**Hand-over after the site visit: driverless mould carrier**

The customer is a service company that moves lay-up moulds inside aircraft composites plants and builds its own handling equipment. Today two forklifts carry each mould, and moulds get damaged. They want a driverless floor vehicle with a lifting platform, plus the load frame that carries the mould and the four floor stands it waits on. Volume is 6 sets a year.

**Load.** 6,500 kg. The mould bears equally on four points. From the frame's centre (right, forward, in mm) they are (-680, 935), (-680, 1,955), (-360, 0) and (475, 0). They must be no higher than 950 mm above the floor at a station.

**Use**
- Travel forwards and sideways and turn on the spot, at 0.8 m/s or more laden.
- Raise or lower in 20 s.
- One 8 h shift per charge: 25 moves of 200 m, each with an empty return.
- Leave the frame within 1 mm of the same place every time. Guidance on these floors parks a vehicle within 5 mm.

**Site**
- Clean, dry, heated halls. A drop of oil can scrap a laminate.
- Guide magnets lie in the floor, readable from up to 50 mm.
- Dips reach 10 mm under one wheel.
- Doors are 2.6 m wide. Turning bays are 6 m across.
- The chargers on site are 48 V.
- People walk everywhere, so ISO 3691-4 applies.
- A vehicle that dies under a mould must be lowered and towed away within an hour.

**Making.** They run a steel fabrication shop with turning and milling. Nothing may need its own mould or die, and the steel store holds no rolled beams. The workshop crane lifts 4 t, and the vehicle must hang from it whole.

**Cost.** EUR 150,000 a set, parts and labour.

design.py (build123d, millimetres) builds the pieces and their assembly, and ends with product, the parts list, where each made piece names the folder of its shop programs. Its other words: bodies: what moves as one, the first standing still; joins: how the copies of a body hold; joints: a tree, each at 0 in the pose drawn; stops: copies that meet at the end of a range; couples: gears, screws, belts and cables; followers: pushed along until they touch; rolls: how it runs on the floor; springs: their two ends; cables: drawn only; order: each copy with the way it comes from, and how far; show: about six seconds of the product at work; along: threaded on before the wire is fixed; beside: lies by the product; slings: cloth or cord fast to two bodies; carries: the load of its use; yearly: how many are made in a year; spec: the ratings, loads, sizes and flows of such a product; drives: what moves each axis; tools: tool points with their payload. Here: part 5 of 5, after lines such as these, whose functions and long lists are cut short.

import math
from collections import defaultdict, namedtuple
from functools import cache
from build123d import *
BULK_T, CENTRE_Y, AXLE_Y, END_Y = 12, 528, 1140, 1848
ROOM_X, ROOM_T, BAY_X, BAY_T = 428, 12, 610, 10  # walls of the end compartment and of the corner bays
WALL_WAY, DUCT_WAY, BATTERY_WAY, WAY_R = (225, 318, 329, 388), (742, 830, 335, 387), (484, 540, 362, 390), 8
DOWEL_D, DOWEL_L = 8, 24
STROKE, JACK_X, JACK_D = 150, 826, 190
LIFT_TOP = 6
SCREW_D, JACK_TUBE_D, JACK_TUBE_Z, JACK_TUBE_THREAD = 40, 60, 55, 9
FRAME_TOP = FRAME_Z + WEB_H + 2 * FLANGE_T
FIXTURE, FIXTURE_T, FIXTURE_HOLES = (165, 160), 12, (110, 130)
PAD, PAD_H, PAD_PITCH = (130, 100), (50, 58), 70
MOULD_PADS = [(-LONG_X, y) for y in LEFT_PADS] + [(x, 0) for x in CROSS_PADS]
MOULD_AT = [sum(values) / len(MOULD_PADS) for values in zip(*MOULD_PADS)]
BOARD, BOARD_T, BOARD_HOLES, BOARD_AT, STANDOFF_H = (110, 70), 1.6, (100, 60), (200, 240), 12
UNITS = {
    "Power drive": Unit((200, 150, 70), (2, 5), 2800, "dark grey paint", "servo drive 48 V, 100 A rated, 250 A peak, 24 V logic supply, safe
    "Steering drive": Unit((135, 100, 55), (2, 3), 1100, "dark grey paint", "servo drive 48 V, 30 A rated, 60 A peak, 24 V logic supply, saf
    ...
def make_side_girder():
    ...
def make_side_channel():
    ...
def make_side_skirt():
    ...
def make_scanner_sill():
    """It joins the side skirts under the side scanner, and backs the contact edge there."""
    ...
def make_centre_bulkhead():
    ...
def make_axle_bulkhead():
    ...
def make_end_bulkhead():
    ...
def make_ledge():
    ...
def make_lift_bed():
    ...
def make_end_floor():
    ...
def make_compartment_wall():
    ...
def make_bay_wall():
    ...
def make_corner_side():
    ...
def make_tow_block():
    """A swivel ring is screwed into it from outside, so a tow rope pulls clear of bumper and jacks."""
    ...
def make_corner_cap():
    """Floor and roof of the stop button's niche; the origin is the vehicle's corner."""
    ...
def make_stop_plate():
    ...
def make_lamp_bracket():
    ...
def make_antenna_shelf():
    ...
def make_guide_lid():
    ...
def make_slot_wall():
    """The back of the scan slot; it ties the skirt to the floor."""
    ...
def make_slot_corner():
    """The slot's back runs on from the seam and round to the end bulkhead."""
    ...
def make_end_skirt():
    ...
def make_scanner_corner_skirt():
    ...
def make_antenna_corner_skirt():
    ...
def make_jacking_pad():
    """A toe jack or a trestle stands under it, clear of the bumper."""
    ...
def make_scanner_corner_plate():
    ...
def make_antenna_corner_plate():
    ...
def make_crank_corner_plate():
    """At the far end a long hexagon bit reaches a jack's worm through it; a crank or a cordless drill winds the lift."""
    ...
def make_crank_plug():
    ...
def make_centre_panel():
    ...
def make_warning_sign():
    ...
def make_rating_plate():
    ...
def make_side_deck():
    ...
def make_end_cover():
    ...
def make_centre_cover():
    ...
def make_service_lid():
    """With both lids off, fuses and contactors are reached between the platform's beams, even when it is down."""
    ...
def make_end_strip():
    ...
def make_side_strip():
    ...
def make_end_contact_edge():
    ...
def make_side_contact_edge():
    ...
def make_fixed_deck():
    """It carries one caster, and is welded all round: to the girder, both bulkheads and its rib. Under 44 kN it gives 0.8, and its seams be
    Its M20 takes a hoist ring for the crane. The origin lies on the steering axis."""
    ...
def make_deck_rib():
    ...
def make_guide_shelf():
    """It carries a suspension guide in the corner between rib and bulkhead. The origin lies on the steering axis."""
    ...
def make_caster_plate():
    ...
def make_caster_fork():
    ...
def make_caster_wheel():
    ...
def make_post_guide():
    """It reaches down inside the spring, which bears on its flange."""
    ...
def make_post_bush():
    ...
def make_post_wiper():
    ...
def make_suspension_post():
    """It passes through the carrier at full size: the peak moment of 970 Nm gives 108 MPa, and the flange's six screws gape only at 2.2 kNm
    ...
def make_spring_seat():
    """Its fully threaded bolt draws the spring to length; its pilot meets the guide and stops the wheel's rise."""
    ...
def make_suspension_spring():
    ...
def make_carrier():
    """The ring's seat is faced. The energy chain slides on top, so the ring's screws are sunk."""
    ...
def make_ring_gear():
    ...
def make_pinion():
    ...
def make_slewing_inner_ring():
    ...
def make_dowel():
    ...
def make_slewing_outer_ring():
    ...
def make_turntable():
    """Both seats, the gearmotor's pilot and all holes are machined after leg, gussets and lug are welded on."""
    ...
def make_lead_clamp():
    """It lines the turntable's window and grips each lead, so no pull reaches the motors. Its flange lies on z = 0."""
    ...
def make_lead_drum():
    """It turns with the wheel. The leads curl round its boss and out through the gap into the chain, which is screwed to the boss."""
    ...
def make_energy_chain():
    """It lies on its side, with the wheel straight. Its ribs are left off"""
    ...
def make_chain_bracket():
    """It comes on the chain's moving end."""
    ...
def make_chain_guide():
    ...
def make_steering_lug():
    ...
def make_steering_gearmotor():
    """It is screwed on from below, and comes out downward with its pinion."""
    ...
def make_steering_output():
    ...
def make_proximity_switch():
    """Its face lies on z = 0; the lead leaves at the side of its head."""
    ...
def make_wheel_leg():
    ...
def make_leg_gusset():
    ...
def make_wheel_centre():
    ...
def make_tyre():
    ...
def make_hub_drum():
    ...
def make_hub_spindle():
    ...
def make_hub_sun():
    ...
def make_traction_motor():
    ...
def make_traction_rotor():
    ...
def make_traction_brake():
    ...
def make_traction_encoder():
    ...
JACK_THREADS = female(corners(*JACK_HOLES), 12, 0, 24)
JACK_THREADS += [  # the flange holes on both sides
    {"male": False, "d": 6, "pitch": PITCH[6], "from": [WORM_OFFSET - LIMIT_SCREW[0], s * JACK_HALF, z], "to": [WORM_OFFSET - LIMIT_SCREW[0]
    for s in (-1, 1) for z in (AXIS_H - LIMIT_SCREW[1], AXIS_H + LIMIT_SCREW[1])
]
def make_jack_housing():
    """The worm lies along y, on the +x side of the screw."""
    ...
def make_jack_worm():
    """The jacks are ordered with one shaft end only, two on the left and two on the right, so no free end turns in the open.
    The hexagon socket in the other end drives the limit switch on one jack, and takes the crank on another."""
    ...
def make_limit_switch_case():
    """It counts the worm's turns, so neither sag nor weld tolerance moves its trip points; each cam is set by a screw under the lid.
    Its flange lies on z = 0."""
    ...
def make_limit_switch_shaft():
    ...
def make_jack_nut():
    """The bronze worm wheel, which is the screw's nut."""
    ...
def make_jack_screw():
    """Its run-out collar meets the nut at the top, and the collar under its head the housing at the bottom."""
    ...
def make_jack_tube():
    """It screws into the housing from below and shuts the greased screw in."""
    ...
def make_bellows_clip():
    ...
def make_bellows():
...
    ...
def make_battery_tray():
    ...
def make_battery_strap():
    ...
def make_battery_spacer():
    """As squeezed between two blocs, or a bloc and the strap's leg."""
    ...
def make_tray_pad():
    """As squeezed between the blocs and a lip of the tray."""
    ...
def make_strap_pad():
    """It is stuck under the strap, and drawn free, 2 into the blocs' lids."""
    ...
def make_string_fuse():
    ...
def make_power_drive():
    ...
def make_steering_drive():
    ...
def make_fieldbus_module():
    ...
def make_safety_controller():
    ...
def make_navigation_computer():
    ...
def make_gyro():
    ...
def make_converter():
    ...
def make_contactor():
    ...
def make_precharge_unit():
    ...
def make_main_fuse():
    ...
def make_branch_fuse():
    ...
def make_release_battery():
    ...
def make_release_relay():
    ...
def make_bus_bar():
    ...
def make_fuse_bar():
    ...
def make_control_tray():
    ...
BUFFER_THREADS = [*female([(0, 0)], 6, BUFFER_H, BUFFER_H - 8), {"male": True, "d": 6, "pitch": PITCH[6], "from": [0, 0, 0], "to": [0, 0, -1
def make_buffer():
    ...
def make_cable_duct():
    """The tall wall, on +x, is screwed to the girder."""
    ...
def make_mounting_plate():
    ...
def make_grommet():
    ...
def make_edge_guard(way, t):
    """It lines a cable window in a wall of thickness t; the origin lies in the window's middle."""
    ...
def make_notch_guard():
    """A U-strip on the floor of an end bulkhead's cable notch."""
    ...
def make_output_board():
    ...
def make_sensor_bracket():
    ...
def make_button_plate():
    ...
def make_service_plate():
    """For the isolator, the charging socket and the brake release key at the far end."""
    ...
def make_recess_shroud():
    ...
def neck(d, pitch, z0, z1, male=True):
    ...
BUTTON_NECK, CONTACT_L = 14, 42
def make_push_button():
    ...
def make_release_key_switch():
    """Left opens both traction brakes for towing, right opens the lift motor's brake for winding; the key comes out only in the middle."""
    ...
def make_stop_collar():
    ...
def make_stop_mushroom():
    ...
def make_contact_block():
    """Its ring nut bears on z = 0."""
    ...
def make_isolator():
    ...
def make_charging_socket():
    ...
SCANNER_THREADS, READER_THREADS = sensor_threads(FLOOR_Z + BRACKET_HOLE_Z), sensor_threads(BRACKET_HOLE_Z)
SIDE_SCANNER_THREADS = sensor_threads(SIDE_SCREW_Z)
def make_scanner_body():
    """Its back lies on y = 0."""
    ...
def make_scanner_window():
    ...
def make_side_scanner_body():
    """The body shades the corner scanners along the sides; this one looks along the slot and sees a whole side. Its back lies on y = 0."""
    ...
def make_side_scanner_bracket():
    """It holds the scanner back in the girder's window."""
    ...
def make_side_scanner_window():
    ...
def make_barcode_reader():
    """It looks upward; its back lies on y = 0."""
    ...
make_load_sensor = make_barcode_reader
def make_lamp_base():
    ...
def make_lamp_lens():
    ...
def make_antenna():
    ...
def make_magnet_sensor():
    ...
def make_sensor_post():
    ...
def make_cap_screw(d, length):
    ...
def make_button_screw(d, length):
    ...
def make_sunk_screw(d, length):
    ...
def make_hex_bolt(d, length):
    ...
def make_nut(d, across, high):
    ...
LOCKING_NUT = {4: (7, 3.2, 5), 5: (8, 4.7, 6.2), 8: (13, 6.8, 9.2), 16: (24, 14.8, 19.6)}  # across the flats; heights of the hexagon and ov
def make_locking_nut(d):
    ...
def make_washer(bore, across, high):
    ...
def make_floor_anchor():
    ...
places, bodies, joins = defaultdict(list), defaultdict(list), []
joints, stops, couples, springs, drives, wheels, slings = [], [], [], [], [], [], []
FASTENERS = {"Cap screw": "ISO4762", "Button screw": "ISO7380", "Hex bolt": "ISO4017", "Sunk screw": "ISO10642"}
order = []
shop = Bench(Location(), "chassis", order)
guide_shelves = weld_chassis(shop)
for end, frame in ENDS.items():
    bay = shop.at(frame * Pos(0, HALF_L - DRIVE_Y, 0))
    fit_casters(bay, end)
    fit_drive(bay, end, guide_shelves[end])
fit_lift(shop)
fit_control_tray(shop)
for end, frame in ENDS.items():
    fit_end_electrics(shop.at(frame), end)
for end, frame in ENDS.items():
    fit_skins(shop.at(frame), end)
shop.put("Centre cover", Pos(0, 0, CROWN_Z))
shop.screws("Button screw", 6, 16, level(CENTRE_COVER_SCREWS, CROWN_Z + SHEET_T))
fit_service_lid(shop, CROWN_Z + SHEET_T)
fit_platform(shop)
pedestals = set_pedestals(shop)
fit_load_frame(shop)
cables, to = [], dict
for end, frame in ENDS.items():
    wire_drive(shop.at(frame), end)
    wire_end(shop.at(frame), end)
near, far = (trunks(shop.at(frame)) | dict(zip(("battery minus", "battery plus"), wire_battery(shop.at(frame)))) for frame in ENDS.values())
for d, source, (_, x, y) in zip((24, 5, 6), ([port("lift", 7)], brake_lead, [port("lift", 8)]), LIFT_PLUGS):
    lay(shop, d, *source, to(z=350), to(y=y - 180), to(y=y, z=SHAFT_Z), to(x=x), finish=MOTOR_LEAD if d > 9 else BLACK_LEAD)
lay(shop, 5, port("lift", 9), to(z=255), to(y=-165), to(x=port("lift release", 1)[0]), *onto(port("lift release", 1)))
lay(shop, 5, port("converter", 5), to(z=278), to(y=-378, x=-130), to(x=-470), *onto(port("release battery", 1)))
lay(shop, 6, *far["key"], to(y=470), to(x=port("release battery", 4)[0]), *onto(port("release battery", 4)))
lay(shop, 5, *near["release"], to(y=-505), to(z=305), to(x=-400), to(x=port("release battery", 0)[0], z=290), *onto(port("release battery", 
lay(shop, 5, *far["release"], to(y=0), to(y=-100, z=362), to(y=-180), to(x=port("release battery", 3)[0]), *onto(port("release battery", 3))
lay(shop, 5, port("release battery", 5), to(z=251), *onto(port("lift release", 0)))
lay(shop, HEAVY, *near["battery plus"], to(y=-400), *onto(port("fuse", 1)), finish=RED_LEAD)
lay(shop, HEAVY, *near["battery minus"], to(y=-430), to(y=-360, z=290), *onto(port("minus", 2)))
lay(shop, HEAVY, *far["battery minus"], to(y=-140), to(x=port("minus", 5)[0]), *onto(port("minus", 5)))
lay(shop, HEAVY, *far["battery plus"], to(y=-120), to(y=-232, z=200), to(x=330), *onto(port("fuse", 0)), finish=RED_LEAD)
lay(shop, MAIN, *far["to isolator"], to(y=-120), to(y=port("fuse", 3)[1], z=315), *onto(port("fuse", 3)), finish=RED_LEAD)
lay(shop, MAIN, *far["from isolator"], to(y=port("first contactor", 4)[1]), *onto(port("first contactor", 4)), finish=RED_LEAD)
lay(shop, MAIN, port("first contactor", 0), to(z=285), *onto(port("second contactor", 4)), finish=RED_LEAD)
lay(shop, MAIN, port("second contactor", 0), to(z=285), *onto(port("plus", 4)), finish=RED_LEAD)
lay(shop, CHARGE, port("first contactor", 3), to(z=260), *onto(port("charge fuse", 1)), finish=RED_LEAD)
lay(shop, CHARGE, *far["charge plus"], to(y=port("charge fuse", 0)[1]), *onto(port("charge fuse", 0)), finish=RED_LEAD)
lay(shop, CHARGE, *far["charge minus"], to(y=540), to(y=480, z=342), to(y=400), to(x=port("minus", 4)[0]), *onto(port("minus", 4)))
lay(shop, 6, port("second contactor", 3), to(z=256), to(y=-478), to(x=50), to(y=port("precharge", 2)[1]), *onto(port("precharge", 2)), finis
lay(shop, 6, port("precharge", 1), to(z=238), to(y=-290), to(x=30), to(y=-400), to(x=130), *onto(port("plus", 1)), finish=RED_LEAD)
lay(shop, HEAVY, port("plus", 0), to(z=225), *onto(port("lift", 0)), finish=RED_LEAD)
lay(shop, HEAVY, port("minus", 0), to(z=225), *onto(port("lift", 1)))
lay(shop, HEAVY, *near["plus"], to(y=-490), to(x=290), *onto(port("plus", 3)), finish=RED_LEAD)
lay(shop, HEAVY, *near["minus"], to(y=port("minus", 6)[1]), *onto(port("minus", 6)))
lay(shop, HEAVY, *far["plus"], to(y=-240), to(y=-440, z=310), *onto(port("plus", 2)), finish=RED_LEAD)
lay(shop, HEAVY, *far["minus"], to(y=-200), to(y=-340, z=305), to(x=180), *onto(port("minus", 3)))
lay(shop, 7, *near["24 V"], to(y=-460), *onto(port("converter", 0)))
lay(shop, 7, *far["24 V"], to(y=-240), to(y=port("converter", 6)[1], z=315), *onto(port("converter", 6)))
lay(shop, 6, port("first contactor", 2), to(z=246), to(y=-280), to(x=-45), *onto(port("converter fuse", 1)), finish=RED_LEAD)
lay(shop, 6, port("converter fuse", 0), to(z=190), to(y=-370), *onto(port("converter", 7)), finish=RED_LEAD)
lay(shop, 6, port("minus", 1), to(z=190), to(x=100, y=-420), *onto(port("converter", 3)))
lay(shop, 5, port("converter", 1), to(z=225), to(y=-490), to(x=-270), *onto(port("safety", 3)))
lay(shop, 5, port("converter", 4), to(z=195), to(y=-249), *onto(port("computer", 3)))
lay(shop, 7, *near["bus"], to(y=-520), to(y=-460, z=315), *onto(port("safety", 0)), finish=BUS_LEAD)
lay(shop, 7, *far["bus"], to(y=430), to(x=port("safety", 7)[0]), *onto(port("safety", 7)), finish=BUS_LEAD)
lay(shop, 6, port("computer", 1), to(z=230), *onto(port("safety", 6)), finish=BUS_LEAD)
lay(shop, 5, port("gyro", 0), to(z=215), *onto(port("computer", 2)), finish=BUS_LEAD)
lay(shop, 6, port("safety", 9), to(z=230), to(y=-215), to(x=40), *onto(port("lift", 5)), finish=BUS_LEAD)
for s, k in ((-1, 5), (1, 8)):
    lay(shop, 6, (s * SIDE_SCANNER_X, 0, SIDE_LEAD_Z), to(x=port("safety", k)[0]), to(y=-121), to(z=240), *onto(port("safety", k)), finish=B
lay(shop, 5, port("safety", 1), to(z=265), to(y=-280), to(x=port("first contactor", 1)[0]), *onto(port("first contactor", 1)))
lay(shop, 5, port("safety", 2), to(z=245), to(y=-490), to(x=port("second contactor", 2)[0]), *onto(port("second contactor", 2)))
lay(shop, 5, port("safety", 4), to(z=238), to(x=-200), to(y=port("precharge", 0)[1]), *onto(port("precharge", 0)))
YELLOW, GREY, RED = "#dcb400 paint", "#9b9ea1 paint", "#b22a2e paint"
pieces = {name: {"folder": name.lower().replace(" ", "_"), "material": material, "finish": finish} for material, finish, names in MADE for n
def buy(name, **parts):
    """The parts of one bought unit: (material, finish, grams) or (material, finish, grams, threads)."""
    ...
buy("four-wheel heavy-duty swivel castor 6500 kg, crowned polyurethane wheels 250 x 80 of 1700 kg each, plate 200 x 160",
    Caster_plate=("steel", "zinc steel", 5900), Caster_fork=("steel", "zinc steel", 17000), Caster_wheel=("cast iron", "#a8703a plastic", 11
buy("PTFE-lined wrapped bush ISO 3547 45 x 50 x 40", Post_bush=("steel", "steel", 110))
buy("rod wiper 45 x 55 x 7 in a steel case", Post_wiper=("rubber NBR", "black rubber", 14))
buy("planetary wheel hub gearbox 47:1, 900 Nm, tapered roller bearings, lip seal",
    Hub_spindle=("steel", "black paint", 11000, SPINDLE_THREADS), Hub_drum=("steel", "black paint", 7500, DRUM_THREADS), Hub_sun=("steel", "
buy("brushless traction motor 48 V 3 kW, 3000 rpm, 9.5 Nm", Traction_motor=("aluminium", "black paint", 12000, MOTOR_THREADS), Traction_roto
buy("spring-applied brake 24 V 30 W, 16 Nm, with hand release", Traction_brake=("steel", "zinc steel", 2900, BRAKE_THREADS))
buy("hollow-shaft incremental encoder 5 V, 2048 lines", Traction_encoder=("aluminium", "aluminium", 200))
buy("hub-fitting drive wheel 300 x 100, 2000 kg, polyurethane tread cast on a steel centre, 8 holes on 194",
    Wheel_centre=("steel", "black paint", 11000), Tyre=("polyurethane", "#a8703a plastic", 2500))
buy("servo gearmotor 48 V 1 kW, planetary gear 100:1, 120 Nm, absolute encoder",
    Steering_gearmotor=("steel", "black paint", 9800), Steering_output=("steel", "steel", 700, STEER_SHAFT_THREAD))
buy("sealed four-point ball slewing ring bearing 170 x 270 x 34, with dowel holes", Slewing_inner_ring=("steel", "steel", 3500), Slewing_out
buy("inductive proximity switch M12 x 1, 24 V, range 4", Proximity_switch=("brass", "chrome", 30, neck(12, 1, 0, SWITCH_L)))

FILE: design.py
buy("link-free energy chain 44 x 22, one flexible ribbed band, bend radius 82 both ways, 840 long, with end brackets",
    Energy_chain=("TPU", "black rubber", 360), Chain_bracket=("steel", "zinc steel", 15))
buy("split cable entry with strain relief for a window of 46 x 22, seven leads", Lead_clamp=("PA6", "black plastic", 30))
buy("geared cam limit switch 200:1, 24 V 3 A, two adjustable cams, each with two positive-opening contacts",
    Limit_switch_case=("PA6", "#d8b400 plastic", 380), Limit_switch_shaft=("stainless steel", "stainless steel", 70))
buy("worm gearbox screw jack 50 kN, 7:1, lead screw Tr40 x 7, travel 170, with thrust bearings, safety nut, stop collars, one shaft end, self-aligning head plate and vented bellows with a hose clip at each end",
    Jack_housing=("cast iron", "black paint", 9500, JACK_THREADS + neck(JACK_TUBE_D, 2, 0, JACK_TUBE_THREAD, False)), Jack_worm=("steel", "steel", 900), Jack_nut=("bronze", "bronze", 1300),
    Jack_screw=("steel", "steel", 4000), Bellows=("rubber", "black rubber", 250), Bellows_clip=("stainless steel", "stainless steel", 40))
buy("protection tube for a jack of 50 kN, M60 x 2, vented", Jack_tube=("steel", "black paint", 750, neck(JACK_TUBE_D, 2, 0, JACK_TUBE_THREAD)))
buy("bevel gearbox 1:1, 120 Nm", Bevel_box=("cast iron", "blue paint", 8500, BOX_THREADS), Bevel_input=("steel", "steel", 700), Bevel_output=("steel", "steel", 1300))
buy("bevel gearbox 5:1, 120 Nm, with motor flange",
    Splitter_box=("cast iron", "blue paint", 12500, BOX_THREADS + BELL_THREADS), Splitter_input=("steel", "steel", 800), Splitter_output=("steel", "steel", 1300))
buy("servo motor 48 V 4 kW, 3000 rpm, 12.7 Nm, holding brake 24 V 20 Nm with hand release, multiturn absolute encoder", Lift_motor=("aluminium", "black paint", 20000), Lift_rotor=("steel", "steel", 11000))
buy("elastomer jaw coupling 60 Nm, keyed clamp hubs, bores 25", Coupling=("aluminium", "aluminium", 450))
buy("parallel key DIN 6885 A 8 x 7 x 28", Key=("steel", "steel", 12))
buy("gel traction battery bloc 12 V 160 Ah", Battery=("ABS", "#8a8d90 plastic", 64000))
buy("self-adhesive EPDM foam strip 60 x 8", Battery_spacer=("foam", "black rubber", 14))
buy("self-adhesive EPDM foam strip 30 x 8", Strap_pad=("foam", "black rubber", 40))
buy("self-adhesive EPDM foam tape 30 x 8", Tray_pad=("foam", "black rubber", 40))
buy("fuse 125 A 80 V in a covered holder", String_fuse=("PC", "black plastic", 380))
buy("rubber buffer 25 x 20, M6", Buffer=("rubber", "black rubber", 22, BUFFER_THREADS))
buy("rubber blanking plug for a hole of 32", Crank_plug=("rubber", "black rubber", 5))
buy("cellular polyurethane bush 75 x 19 on a steel sleeve", Cone_bush=("polyurethane foam", "#d9c9a0 rubber", 35), Cone_sleeve=("steel", "zinc steel", 60))
buy("PTFE-faced steel slide plate 140 x 70 x 5, two countersunk holes", Rest_pad=("steel", "#4a4d50 plastic", 370))
buy("PTFE-lined steel-backed sliding strip 40 x 1, 140 long", Glide_pad=("steel", "#4a4d50 plastic", 40))
buy("rubber grommet for a hole of 30", Grommet=("rubber", "black rubber", 4))
for guard, grams in (("Room", 16), ("Bay", 14), ("Duct", 14), ("Battery", 8)):
    buy(f"rubber edge guard, closed to a frame for the {guard.lower()} window", **{f"{guard}_edge_guard": ("rubber", "black rubber", grams)})
buy("rubber U edge guard for plate of 12", Notch_guard=("rubber", "black rubber", 26))
buy("safety laser scanner 24 V 8 W, 270 degrees", Scanner_body=("aluminium", "#d8b400 paint", 1000, SCANNER_THREADS), Scanner_window=("PC", "black plastic", 200))
buy("compact safety laser scanner 24 V 4 W, 275 degrees, field 3 m", Side_scanner_body=("aluminium", "#d8b400 paint", 550, SIDE_SCANNER_THREADS), Side_scanner_window=("PC", "black plastic", 120))
buy("barcode reader 24 V 4 W", Barcode_reader=("aluminium", "blue paint", 300, READER_THREADS))
buy("safe laser distance sensor 24 V 3 W, for the load's size", Load_sensor=("aluminium", "blue paint", 300, READER_THREADS))
buy("magnet sensor bar 24 V 4 W, CANopen", Magnet_sensor=("aluminium", "aluminium", 1400))
buy("push button head 22 mm, IP67", Push_button=("PA6", "black plastic", 14, neck(22, 1.5, 0, -BUTTON_NECK)))
buy("contact block 24 V 3 A, 1 NO, with ring nut", Contact_block=("PA6", "dark grey plastic", 25, neck(22, 1.5, 0, -12, False)))
buy("emergency stop head 22 mm, mushroom 38, turn to reset", Stop_collar=("PA6", "#d8b400 plastic", 20, neck(22, 1.5, 0, -BUTTON_NECK)), Stop_mushroom=("PA6", "red plastic", 20))
buy("contact block 24 V 3 A, 2 NC, with ring nut", Stop_contacts=("PA6", "dark grey plastic", 30, neck(22, 1.5, 0, -12, False)))
buy("key switch head 22 mm, three positions, IP67", Release_key_switch=("brass", "chrome", 60, neck(22, 1.5, 0, -BUTTON_NECK)))
buy("contact block 24 V 3 A, 2 NO and 1 NC, with ring nut", Release_contacts=("PA6", "dark grey plastic", 35, neck(22, 1.5, 0, -12, False)))
buy("battery isolator switch 80 V 250 A", Isolator=("PA6", "red plastic", 350, neck(32, 1.5, 0, 16)))
buy("charging socket 80 V 80 A, two finger-safe poles and two pilot contacts", Charging_socket=("PA6", "black plastic", 180, neck(32, 1.5, 0, 30)))
buy("lock nut M32 x 1.5", Ring_nut=("brass", "chrome", 16, neck(32, 1.5, 0, 6, False)))
buy("LED marker lamp 24 V 2 W, amber", Lamp_base=("PC", "#6e2c14 plastic", 60), Lamp_lens=("PC", "#d2641e plastic", 10))
buy("WLAN radio with dome antenna 24 V 4 W", Antenna=("ASA", "#d5d5cc plastic", 90, neck(16, 2, 0, -16)))
buy("safety contact edge 24 V, 1800 long, mitred", End_contact_edge=("rubber EPDM", "black rubber", 900))
buy("safety contact edge 24 V, 4700 long, mitred", Side_contact_edge=("rubber EPDM", "black rubber", 2300))
buy("weld-on load ring 4 t", Load_ring_block=("steel", GREY, 600), Load_ring=("steel", "#c8e632 paint", 800))
buy("wedge anchor M12 with nut and washer", Floor_anchor=("steel", "zinc steel", 55))
buy("large washer ISO 7093 M10", Large_washer_M10=("steel", "zinc steel", 12))
for name, unit in UNITS.items():
    pieces[name] = {"bought": unit.rating, "material": "aluminium" if "plastic" not in unit.finish else "PC", "finish": unit.finish, "grams": unit.grams}
STANDARD = {"Nut M20": "ISO4032 M20", "Thin nut M16": "ISO4035 M16", "Washer M10": "ISO7089 M10", "Washer M20": "ISO7089 M20", "Standoff": f"STANDOFF M3x{STANDOFF_H}"}
STANDARD |= {"Switch nut": "ISO4035 M12x1", "Dowel": f"ISO2338 {DOWEL_D}x{DOWEL_L}"} | {f"Locking nut M{d}": f"ISO10511 M{d}" for d in LOCKING_NUT}
pieces |= {name: {"bought": standard} for name, standard in STANDARD.items()}
pieces |= {name: {"bought": f"{standard} {name.split()[-1]}"} for name in places for kind, standard in FASTENERS.items() if name.startswith(kind)}

if __name__ == "__main__":
    assembly = Compound(children=[
        *[at * make_side_girder() for at in places["Side girder"]],  # Side girder
        *[at * make_centre_bulkhead() for at in places["Centre bulkhead"]],  # Centre bulkhead
        *[at * make_axle_bulkhead() for at in places["Axle bulkhead"]],  # Axle bulkhead
        *[at * make_lift_bed() for at in places["Lift bed"]],  # Lift bed
        *[at * make_ledge() for at in places["Ledge"]],  # Ledge
        *[at * make_side_channel() for at in places["Side channel"]],  # Side channel
        *[at * make_side_skirt() for at in places["Side skirt"]],  # Side skirt
        *[at * make_scanner_sill() for at in places["Scanner sill"]],  # Scanner sill
        *[at * make_end_bulkhead() for at in places["End bulkhead"]],  # End bulkhead
        *[at * make_fixed_deck() for at in places["Fixed deck"]],  # Fixed deck
        *[at * make_deck_rib() for at in places["Deck rib"]],  # Deck rib
        *[at * make_guide_shelf() for at in places["Guide shelf"]],  # Guide shelf
        *[at * make_end_floor() for at in places["End floor"]],  # End floor
        *[at * make_slot_wall() for at in places["Slot wall"]],  # Slot wall
        *[at * make_slot_corner() for at in places["Slot corner"]],  # Slot corner
        *[at * make_compartment_wall() for at in places["Compartment wall"]],  # Compartment wall
        *[at * make_bay_wall() for at in places["Bay wall"]],  # Bay wall
        *[at * make_corner_side() for at in places["Corner side"]],  # Corner side
        *[at * make_tow_block() for at in places["Tow block"]],  # Tow block
        *[at * make_corner_cap() for at in places["Corner cap"]],  # Corner cap
        *[at * make_stop_plate() for at in places["Stop plate"]],  # Stop plate
        *[at * make_lamp_bracket() for at in places["Lamp bracket"]],  # Lamp bracket
        *[at * make_antenna_shelf() for at in places["Antenna shelf"]],  # Antenna shelf
        *[at * make_guide_lid() for at in places["Guide lid"]],  # Guide lid
        *[at * make_end_skirt() for at in places["End skirt"]],  # End skirt
        *[at * make_scanner_corner_skirt() for at in places["Scanner corner skirt"]],  # Scanner corner skirt
        *[at * make_antenna_corner_skirt() for at in places["Antenna corner skirt"]],  # Antenna corner skirt
        *[at * make_jacking_pad() for at in places["Jacking pad"]],  # Jacking pad
        *[at * make_edge_guard(WALL_WAY, ROOM_T) for at in places["Room edge guard"]],  # Room edge guard
        *[at * make_edge_guard(WALL_WAY, BAY_T) for at in places["Bay edge guard"]],  # Bay edge guard
        *[at * make_edge_guard(DUCT_WAY, BULK_T) for at in places["Duct edge guard"]],  # Duct edge guard
        *[at * make_edge_guard(BATTERY_WAY, BULK_T) for at in places["Battery edge guard"]],  # Battery edge guard
        *[at * make_notch_guard() for at in places["Notch guard"]],  # Notch guard
        *[at * make_caster_wheel() for at in places["Caster wheel"]],  # Caster wheel
        *[at * make_caster_plate() for at in places["Caster plate"]],  # Caster plate
        *[at * make_caster_fork() for at in places["Caster fork"]],  # Caster fork
        *[at * make_locking_nut(16) for at in places["Locking nut M16"]],  # Locking nut M16
        *[at * make_post_guide() for at in places["Post guide"]],  # Post guide
        *[at * make_post_bush() for at in places["Post bush"]],  # Post bush
        *[at * make_post_wiper() for at in places["Post wiper"]],  # Post wiper
        *[at * make_turntable() for at in places["Turntable"]],  # Turntable
        *[at * make_wheel_leg() for at in places["Wheel leg"]],  # Wheel leg
        *[at * make_leg_gusset() for at in places["Leg gusset"]],  # Leg gusset
        *[at * make_steering_lug() for at in places["Steering lug"]],  # Steering lug
        *[at * make_hub_spindle() for at in places["Hub spindle"]],  # Hub spindle
        *[at * make_hub_drum() for at in places["Hub drum"]],  # Hub drum
        *[at * make_hub_sun() for at in places["Hub sun"]],  # Hub sun
        *[at * make_traction_motor() for at in places["Traction motor"]],  # Traction motor
        *[at * make_traction_rotor() for at in places["Traction rotor"]],  # Traction rotor
        *[at * make_traction_brake() for at in places["Traction brake"]],  # Traction brake
        *[at * make_traction_encoder() for at in places["Traction encoder"]],  # Traction encoder
        *[at * make_wheel_centre() for at in places["Wheel centre"]],  # Wheel centre
        *[at * make_tyre() for at in places["Tyre"]],  # Tyre
        *[at * make_steering_gearmotor() for at in places["Steering gearmotor"]],  # Steering gearmotor
        *[at * make_steering_output() for at in places["Steering output"]],  # Steering output
        *[at * make_pinion() for at in places["Pinion"]],  # Pinion
        *[at * make_washer(10.5, 30, 2.5) for at in places["Large washer M10"]],  # Large washer M10
        *[at * make_dowel() for at in places["Dowel"]],  # Dowel
        *[at * make_slewing_inner_ring() for at in places["Slewing inner ring"]],  # Slewing inner ring
        *[at * make_slewing_outer_ring() for at in places["Slewing outer ring"]],  # Slewing outer ring
        *[at * make_lead_clamp() for at in places["Lead clamp"]],  # Lead clamp
        *[at * make_carrier() for at in places["Carrier"]],  # Carrier
        *[at * make_ring_gear() for at in places["Ring gear"]],  # Ring gear
        *[at * make_nut(12, 18, 6) for at in places["Switch nut"]],  # Switch nut
        *[at * make_proximity_switch() for at in places["Proximity switch"]],  # Proximity switch
        *[at * make_chain_guide() for at in places["Chain guide"]],  # Chain guide
        *[at * make_lead_drum() for at in places["Lead drum"]],  # Lead drum
        *[at * make_energy_chain() for at in places["Energy chain"]],  # Energy chain
        *[at * make_chain_bracket() for at in places["Chain bracket"]],  # Chain bracket
        *[at * make_suspension_post() for at in places["Suspension post"]],  # Suspension post
        *[at * make_suspension_spring() for at in places["Suspension spring"]],  # Suspension spring
        *[at * make_spring_seat() for at in places["Spring seat"]],  # Spring seat
        *[at * make_splitter_box() for at in places["Splitter box"]],  # Splitter box
        *[at * make_splitter_output() for at in places["Splitter output"]],  # Splitter output
        *[at * make_splitter_input() for at in places["Splitter input"]],  # Splitter input
        *[at * make_lift_motor() for at in places["Lift motor"]],  # Lift motor
        *[at * make_lift_rotor() for at in places["Lift rotor"]],  # Lift rotor
        *[at * make_coupling() for at in places["Coupling"]],  # Coupling
        *[at * make_cross_tube() for at in places["Cross tube"]],  # Cross tube
        *[at * make_shaft_stub() for at in places["Shaft stub"]],  # Shaft stub
        *[at * make_key() for at in places["Key"]],  # Key
        *[at * make_bevel_box() for at in places["Bevel box"]],  # Bevel box
        *[at * make_bevel_input() for at in places["Bevel input"]],  # Bevel input
        *[at * make_bevel_output() for at in places["Bevel output"]],  # Bevel output
        *[at * make_cable_bridge() for at in places["Cable bridge"]],  # Cable bridge
        *[at * make_line_tube() for at in places["Line tube"]],  # Line tube
        *[at * make_jack_housing() for at in places["Jack housing"]],  # Jack housing
        *[at * make_jack_worm() for at in places["Jack worm"]],  # Jack worm
        *[at * make_jack_nut() for at in places["Jack nut"]],  # Jack nut
        *[at * make_jack_screw() for at in places["Jack screw"]],  # Jack screw
        *[at * make_bellows() for at in places["Bellows"]],  # Bellows
        *[at * make_bellows_clip() for at in places["Bellows clip"]],  # Bellows clip
        *[at * make_jack_tube() for at in places["Jack tube"]],  # Jack tube
        *[at * make_limit_switch_case() for at in places["Limit switch case"]],  # Limit switch case
        *[at * make_limit_switch_shaft() for at in places["Limit switch shaft"]],  # Limit switch shaft
        *[at * make_guide_column() for at in places["Guide column"]],  # Guide column
        *[at * make_buffer() for at in places["Buffer"]],  # Buffer
        *[at * make_control_tray() for at in places["Control tray"]],  # Control tray
        *[at * make_main_fuse() for at in places["Main fuse"]],  # Main fuse
        *[at * make_contactor() for at in places["Contactor"]],  # Contactor
        *[at * make_bus_bar() for at in places["Bus bar"]],  # Bus bar
        *[at * make_fuse_bar() for at in places["Fuse bar"]],  # Fuse bar
        *[at * make_power_drive() for at in places["Power drive"]],  # Power drive
        *[at * make_branch_fuse() for at in places["Charge fuse"]],  # Charge fuse
        *[at * make_branch_fuse() for at in places["Converter fuse"]],  # Converter fuse
        *[at * make_converter() for at in places["Converter"]],  # Converter
        *[at * make_gyro() for at in places["Gyro"]],  # Gyro
        *[at * make_precharge_unit() for at in places["Precharge unit"]],  # Precharge unit
        *[at * make_safety_controller() for at in places["Safety controller"]],  # Safety controller
        *[at * make_navigation_computer() for at in places["Navigation computer"]],  # Navigation computer
        *[at * make_release_battery() for at in places["Release battery"]],  # Release battery
        *[at * make_release_relay() for at in places["Release relay"]],  # Release relay
        *[at * make_battery_tray() for at in places["Battery tray"]],  # Battery tray
        *[at * make_tray_pad() for at in places["Tray pad"]],  # Tray pad
        *[at * make_battery() for at in places["Battery"]],  # Battery
        *[at * make_battery_spacer() for at in places["Battery spacer"]],  # Battery spacer
        *[at * make_battery_strap() for at in places["Battery strap"]],  # Battery strap

        *[at * make_strap_pad() for at in places["Strap pad"]],  # Strap pad
        *[at * make_locking_nut(8) for at in places["Locking nut M8"]],  # Locking nut M8
        *[at * make_string_fuse() for at in places["String fuse"]],  # String fuse
        *[at * make_cable_duct() for at in places["Cable duct"]],  # Cable duct
        *[at * make_sensor_post() for at in places["Sensor post"]],  # Sensor post
        *[at * make_magnet_sensor() for at in places["Magnet sensor"]],  # Magnet sensor
        *[at * make_mounting_plate() for at in places["Mounting plate"]],  # Mounting plate
        *[at * make_washer(3, 4.2, STANDOFF_H) for at in places["Standoff"]],  # Standoff
        *[at * make_grommet() for at in places["Grommet"]],  # Grommet
        *[at * make_output_board() for at in places["Output board"]],  # Output board
        *[at * make_steering_drive() for at in places["Steering drive"]],  # Steering drive
        *[at * make_branch_fuse() for at in places["Steering fuse"]],  # Steering fuse
        *[at * make_fieldbus_module() for at in places["Fieldbus module"]],  # Fieldbus module
        *[at * make_sensor_bracket() for at in places["Sensor bracket"]],  # Sensor bracket
        *[at * make_scanner_body() for at in places["Scanner body"]],  # Scanner body
        *[at * make_scanner_window() for at in places["Scanner window"]],  # Scanner window
        *[at * make_side_scanner_bracket() for at in places["Side scanner bracket"]],  # Side scanner bracket
        *[at * make_side_scanner_body() for at in places["Side scanner body"]],  # Side scanner body
        *[at * make_side_scanner_window() for at in places["Side scanner window"]],  # Side scanner window
        *[at * make_barcode_reader() for at in places["Barcode reader"]],  # Barcode reader
        *[at * make_button_plate() for at in places["Button plate"]],  # Button plate
        *[at * make_recess_shroud() for at in places["Recess shroud"]],  # Recess shroud
        *[at * make_push_button() for at in places["Push button"]],  # Push button
        *[at * make_contact_block() for at in places["Contact block"]],  # Contact block
        *[at * make_stop_collar() for at in places["Stop collar"]],  # Stop collar
        *[at * make_stop_mushroom() for at in places["Stop mushroom"]],  # Stop mushroom
        *[at * make_contact_block() for at in places["Stop contacts"]],  # Stop contacts
        *[at * make_lamp_base() for at in places["Lamp base"]],  # Lamp base
        *[at * make_lamp_lens() for at in places["Lamp lens"]],  # Lamp lens
        *[at * make_locking_nut(4) for at in places["Locking nut M4"]],  # Locking nut M4
        *[at * make_antenna() for at in places["Antenna"]],  # Antenna
        *[at * make_nut(16, 24, 8) for at in places["Thin nut M16"]],  # Thin nut M16
        *[at * make_load_sensor() for at in places["Load sensor"]],  # Load sensor
        *[at * make_service_plate() for at in places["Service plate"]],  # Service plate
        *[at * make_isolator() for at in places["Isolator"]],  # Isolator
        *[at * make_charging_socket() for at in places["Charging socket"]],  # Charging socket
        *[at * make_nut(32, 36, 6) for at in places["Ring nut"]],  # Ring nut
        *[at * make_release_key_switch() for at in places["Release key switch"]],  # Release key switch
        *[at * make_contact_block() for at in places["Release contacts"]],  # Release contacts
        *[at * make_scanner_corner_plate() for at in places["Scanner corner plate"]],  # Scanner corner plate
        *[at * make_locking_nut(5) for at in places["Locking nut M5"]],  # Locking nut M5
        *[at * make_antenna_corner_plate() for at in places["Antenna corner plate"]],  # Antenna corner plate
        *[at * make_crank_corner_plate() for at in places["Crank corner plate"]],  # Crank corner plate
        *[at * make_crank_plug() for at in places["Crank plug"]],  # Crank plug
        *[at * make_centre_panel() for at in places["Centre panel"]],  # Centre panel
        *[at * make_warning_sign() for at in places["Warning sign"]],  # Warning sign
        *[at * make_rating_plate() for at in places["Rating plate"]],  # Rating plate
        *[at * make_end_contact_edge() for at in places["End contact edge"]],  # End contact edge
        *[at * make_end_strip() for at in places["End strip"]],  # End strip
        *[at * make_side_contact_edge() for at in places["Side contact edge"]],  # Side contact edge
        *[at * make_side_strip() for at in places["Side strip"]],  # Side strip
        *[at * make_end_cover() for at in places["End cover"]],  # End cover
        *[at * make_side_deck() for at in places["Side deck"]],  # Side deck
        *[at * make_centre_cover() for at in places["Centre cover"]],  # Centre cover
        *[at * make_service_lid() for at in places["Service lid"]],  # Service lid
        *[at * make_platform_side() for at in places["Platform side"]],  # Platform side
        *[at * make_platform_cross_beam() for at in places["Platform cross beam"]],  # Platform cross beam
        *[at * make_jack_beam() for at in places["Jack beam"]],  # Jack beam
        *[at * make_platform_end() for at in places["Platform end"]],  # Platform end
        *[at * make_jack_pad() for at in places["Jack pad"]],  # Jack pad
        *[at * make_rest_pad() for at in places["Rest pad"]],  # Rest pad
        *[at * make_guide_plate() for at in places["Guide plate"]],  # Guide plate
        *[at * make_cone_pad() for at in places["Cone pad"]],  # Cone pad
        *[at * make_guide_sleeve() for at in places["Guide sleeve"]],  # Guide sleeve
        *[at * make_sleeve_bush() for at in places["Sleeve bush"]],  # Sleeve bush
        *[at * make_cone_bush() for at in places["Cone bush"]],  # Cone bush
        *[at * make_cone_sleeve() for at in places["Cone sleeve"]],  # Cone sleeve
        *[at * make_cone_washer() for at in places["Cone washer"]],  # Cone washer
        *[at * make_locating_cone() for at in places["Locating cone"]],  # Locating cone
        *[at * make_washer(21, 37, 3) for at in places["Washer M20"]],  # Washer M20
        *[at * make_nut(20, 30, 18) for at in places["Nut M20"]],  # Nut M20
        *[at * make_platform_plate() for at in places["Platform plate"]],  # Platform plate
        *[at * make_platform_hatch() for at in places["Platform hatch"]],  # Platform hatch
        *[at * make_glide_pad() for at in places["Glide pad"]],  # Glide pad
        *[at * make_pedestal_base() for at in places["Pedestal base"]],  # Pedestal base
        *[at * make_pedestal_tube() for at in places["Pedestal tube"]],  # Pedestal tube
        *[at * make_pedestal_flange() for at in places["Pedestal flange"]],  # Pedestal flange
        *[at * make_flat_cap() for at in places["Flat cap"]],  # Flat cap
        *[at * make_pedestal_shim() for at in places["Pedestal shim"]],  # Pedestal shim
        *[at * make_floor_anchor() for at in places["Floor anchor"]],  # Floor anchor
        *[at * make_cone_cap() for at in places["Cone cap"]],  # Cone cap
        *[at * make_long_flange() for at in places["Long flange"]],  # Long flange
        *[at * make_long_web() for at in places["Long web"]],  # Long web
        *[at * make_long_pad_flange() for at in places["Long pad flange"]],  # Long pad flange
        *[at * make_cross_flange() for at in places["Cross flange"]],  # Cross flange
        *[at * make_cross_web() for at in places["Cross web"]],  # Cross web
        *[at * make_cross_pad_flange() for at in places["Cross pad flange"]],  # Cross pad flange
        *[at * make_cross_latch_flange() for at in places["Cross latch flange"]],  # Cross latch flange
        *[at * make_long_latch_flange() for at in places["Long latch flange"]],  # Long latch flange
        *[at * make_end_flange() for at in places["End flange"]],  # End flange
        *[at * make_end_web() for at in places["End web"]],  # End web
        *[at * make_stiffener() for at in places["Stiffener"]],  # Stiffener
        *[at * make_frame_leg() for at in places["Frame leg"]],  # Frame leg
        *[at * make_foot_plate() for at in places["Foot plate"]],  # Foot plate
        *[at * make_load_ring_block() for at in places["Load ring block"]],  # Load ring block
        *[at * make_load_ring() for at in places["Load ring"]],  # Load ring
        *[at * make_hole_locator() for at in places["Hole locator"]],  # Hole locator
        *[at * make_locator_gusset() for at in places["Locator gusset"]],  # Locator gusset
        *[at * make_locator_roof() for at in places["Locator roof"]],  # Locator roof
        *[at * make_locator_tab() for at in places["Locator tab"]],  # Locator tab
        *[at * make_code_plate() for at in places["Code plate"]],  # Code plate
        *[at * make_slot_locator() for at in places["Slot locator"]],  # Slot locator
        *[at * make_flat_foot() for at in places["Flat foot"]],  # Flat foot
        *[at * make_vee_foot() for at in places["Vee foot"]],  # Vee foot
        *[at * make_cup_foot() for at in places["Cup foot"]],  # Cup foot
        *[at * make_fixture_base() for at in places["Fixture base"]],  # Fixture base
        *[at * make_pad_riser() for at in places["Pad riser"]],  # Pad riser
        *[at * make_mould_pad() for at in places["Mould pad"]],  # Mould pad
        *[at * make_washer(10.5, 20, 2) for at in places["Washer M10"]],  # Washer M10
        *[at * make_latch_block() for at in places["Latch block"]],  # Latch block
        *[at * make_latch_hook() for at in places["Latch hook"]],  # Latch hook
        *[at * make_button_screw(5, 8) for at in places["Button screw M5x8"]],  # Button screw M5x8
        *[at * make_button_screw(5, 10) for at in places["Button screw M5x10"]],  # Button screw M5x10
        *[at * make_button_screw(5, 12) for at in places["Button screw M5x12"]],  # Button screw M5x12
        *[at * make_button_screw(5, 16) for at in places["Button screw M5x16"]],  # Button screw M5x16
        *[at * make_button_screw(6, 12) for at in places["Button screw M6x12"]],  # Button screw M6x12
        *[at * make_button_screw(6, 16) for at in places["Button screw M6x16"]],  # Button screw M6x16
        *[at * make_button_screw(6, 20) for at in places["Button screw M6x20"]],  # Button screw M6x20
        *[at * make_button_screw(8, 45) for at in places["Button screw M8x45"]],  # Button screw M8x45
        *[at * make_button_screw(10, 20) for at in places["Button screw M10x20"]],  # Button screw M10x20
        *[at * make_button_screw(10, 30) for at in places["Button screw M10x30"]],  # Button screw M10x30
        *[at * make_cap_screw(3, 8) for at in places["Cap screw M3x8"]],  # Cap screw M3x8
        *[at * make_cap_screw(4, 8) for at in places["Cap screw M4x8"]],  # Cap screw M4x8
        *[at * make_cap_screw(4, 12) for at in places["Cap screw M4x12"]],  # Cap screw M4x12
        *[at * make_cap_screw(4, 20) for at in places["Cap screw M4x20"]],  # Cap screw M4x20
        *[at * make_cap_screw(5, 10) for at in places["Cap screw M5x10"]],  # Cap screw M5x10
        *[at * make_cap_screw(5, 12) for at in places["Cap screw M5x12"]],  # Cap screw M5x12
        *[at * make_cap_screw(5, 16) for at in places["Cap screw M5x16"]],  # Cap screw M5x16
        *[at * make_cap_screw(5, 20) for at in places["Cap screw M5x20"]],  # Cap screw M5x20
        *[at * make_cap_screw(5, 80) for at in places["Cap screw M5x80"]],  # Cap screw M5x80
        *[at * make_cap_screw(6, 10) for at in places["Cap screw M6x10"]],  # Cap screw M6x10
        *[at * make_cap_screw(6, 12) for at in places["Cap screw M6x12"]],  # Cap screw M6x12
        *[at * make_cap_screw(6, 16) for at in places["Cap screw M6x16"]],  # Cap screw M6x16
        *[at * make_cap_screw(6, 50) for at in places["Cap screw M6x50"]],  # Cap screw M6x50
        *[at * make_cap_screw(8, 20) for at in places["Cap screw M8x20"]],  # Cap screw M8x20
        *[at * make_cap_screw(8, 25) for at in places["Cap screw M8x25"]],  # Cap screw M8x25
        *[at * make_cap_screw(8, 30) for at in places["Cap screw M8x30"]],  # Cap screw M8x30
        *[at * make_cap_screw(8, 35) for at in places["Cap screw M8x35"]],  # Cap screw M8x35
        *[at * make_cap_screw(10, 20) for at in places["Cap screw M10x20"]],  # Cap screw M10x20
        *[at * make_cap_screw(10, 25) for at in places["Cap screw M10x25"]],  # Cap screw M10x25
        *[at * make_cap_screw(10, 30) for at in places["Cap screw M10x30"]],  # Cap screw M10x30
        *[at * make_cap_screw(10, 35) for at in places["Cap screw M10x35"]],  # Cap screw M10x35
        *[at * make_cap_screw(10, 40) for at in places["Cap screw M10x40"]],  # Cap screw M10x40
        *[at * make_cap_screw(10, 50) for at in places["Cap screw M10x50"]],  # Cap screw M10x50
        *[at * make_cap_screw(12, 35) for at in places["Cap screw M12x35"]],  # Cap screw M12x35
        *[at * make_cap_screw(12, 50) for at in places["Cap screw M12x50"]],  # Cap screw M12x50
        *[at * make_cap_screw(16, 65) for at in places["Cap screw M16x65"]],  # Cap screw M16x65
        *[at * make_hex_bolt(8, 20) for at in places["Hex bolt M8x20"]],  # Hex bolt M8x20
        *[at * make_hex_bolt(10, 16) for at in places["Hex bolt M10x16"]],  # Hex bolt M10x16
        *[at * make_hex_bolt(10, 25) for at in places["Hex bolt M10x25"]],  # Hex bolt M10x25
        *[at * make_hex_bolt(16, 70) for at in places["Hex bolt M16x70"]],  # Hex bolt M16x70
        *[at * make_sunk_screw(5, 10) for at in places["Sunk screw M5x10"]],  # Sunk screw M5x10
    ])

product = {
    "name": "Heavy-load guided vehicle with lifting platform and load frame",
    "yearly": 6,
    "pieces": pieces,
    "bodies": dict(bodies),
    "joins": joins,
    "joints": joints,
    "stops": stops,
    "couples": couples,
    "followers": [{"joint": "load frame", "between": ["Flat foot-1", "Flat cap-1"], "toward": -1}],
    "springs": springs,
    "slings": slings,
    "rolls": {"along": [0, 1, 0], "wheels": wheels},
    "drives": drives,
    "tools": [{"on": "Platform plate-1", "at": [*MOULD_AT, FRAME_TOP + FIXTURE_T + sum(PAD_H)], "payload_kg": 6500}],  # it reaches the platform through the frame and the four rest pads
    "carries": [{"on": [f"Mould pad-{k + 1}" for k in range(len(MOULD_PADS))], "newtons": 63800}],
    "beside": pedestals,  # anchored in the floor
    # Rails
    #   48 V, 320 Ah: two strings of four blocs, each with a fuse of 125 A and 35 mm2 > main fuse 200 A > isolator > two contactors in series > bars;
    #     95 mm2, 170 A when travelling, 420 A for 3 s; neither pole touches the chassis. Each power drive: a fuse of 125 A in the plus bar, 35 mm2
    #     Precharge: the first contactor closes, 10 ohm (4.8 A at most) fill the drives' capacitors in 1 s, then the second closes
    #     Charging socket: behind the isolator, fuse 80 A, 16 mm2; its pilot contacts keep both contactors open while a plug is in
    #   24 V, 20 A: converter, fed ahead of the contactors through a fuse of 20 A > safety controller, computer, and a 2 x 2.5 mm2 trunk to each fieldbus module;
    #     each drive's bus lead also brings its logic supply and safe torque off, so drives and encoders stay awake through every stop
    #   24 V, 3 A: release battery, kept charged by the converter > key switch > the coil and the open contacts of three release relays, leads of 5 and 6;
    #     a relay takes both poles of its brake off the controller and lays them on this battery, so a dead vehicle is towed or wound down for an hour.
    #     The key's third contact tells the safety controller, which then keeps both contactors open
    #   5 V, 0.2 A: each drive feeds its own encoder
    # At each end
    #   traction motor, 75 A rated, 170 A peak: power drive, three cores of 16 mm2; its encoder: the same drive, screened lead of 6
    #   traction brake, 1.25 A: output board channel 3 > release relay, lead of 5, fed by a safe output of its own; a clamp of 37 V closes it in 40 ms
    #   steering motor, 25 A rated: steering drive, with plus (through a fuse of 40 A) and minus from the power drive's terminals, 3 x 4 mm2;
    #     the drive's current limit is set to 11 A, which guards the planetary gear; the motor's encoder: the same drive, screened lead of 6
    #   two steering switches, two stop buttons, two contact edges, each pair of push buttons, the limit switch, the pilot contacts, the release key: one two-channel port each
    #   corner scanner, radio, barcode reader or load sensor, and the trunk to the safety controller: the module's Ethernet ports; magnet bar and both drives: its CANopen ports
    #   two lamps, 0.1 A: output board channels 1 and 2, on a port and a feed of their own, so they stay lit in a stop
    # In the middle
    #   lift motor, 100 A rated, 190 A peak: power drive, 3 x 25 mm2; its brake, 1 A: the same drive > release relay, lead of 5; its encoder: the same drive, screened lead of 6
    #   gyro: computer; side scanners and computer: the safety controller's Ethernet switch; contactor coils, 0.55 A each, and precharge relay: its safe outputs
    # A scanner or contact edge makes the drives brake, then takes their torque off and closes the brakes; the contactors stay in.
    # A stop button or the lift's limit switch also drops both contactors.
    # The lift runs only while all four scanners see nobody within 850 of the vehicle, as the platform closes to 11 over the covers.
    "cables": cables,
    "order": order,
    "show": [
        {"move": {"lift": LIFT_TOP - STROKE}, "seconds": 1.5},
        {"move": {"lift": 0}, "seconds": 1.5},
        {"move": {"roll": -600}, "seconds": 1.5},
        {"move": {"near steering": 90, "far steering": 90}, "seconds": 1.5},
    ],
    "spec": {"grams": 3700000, "volts": 48},
}
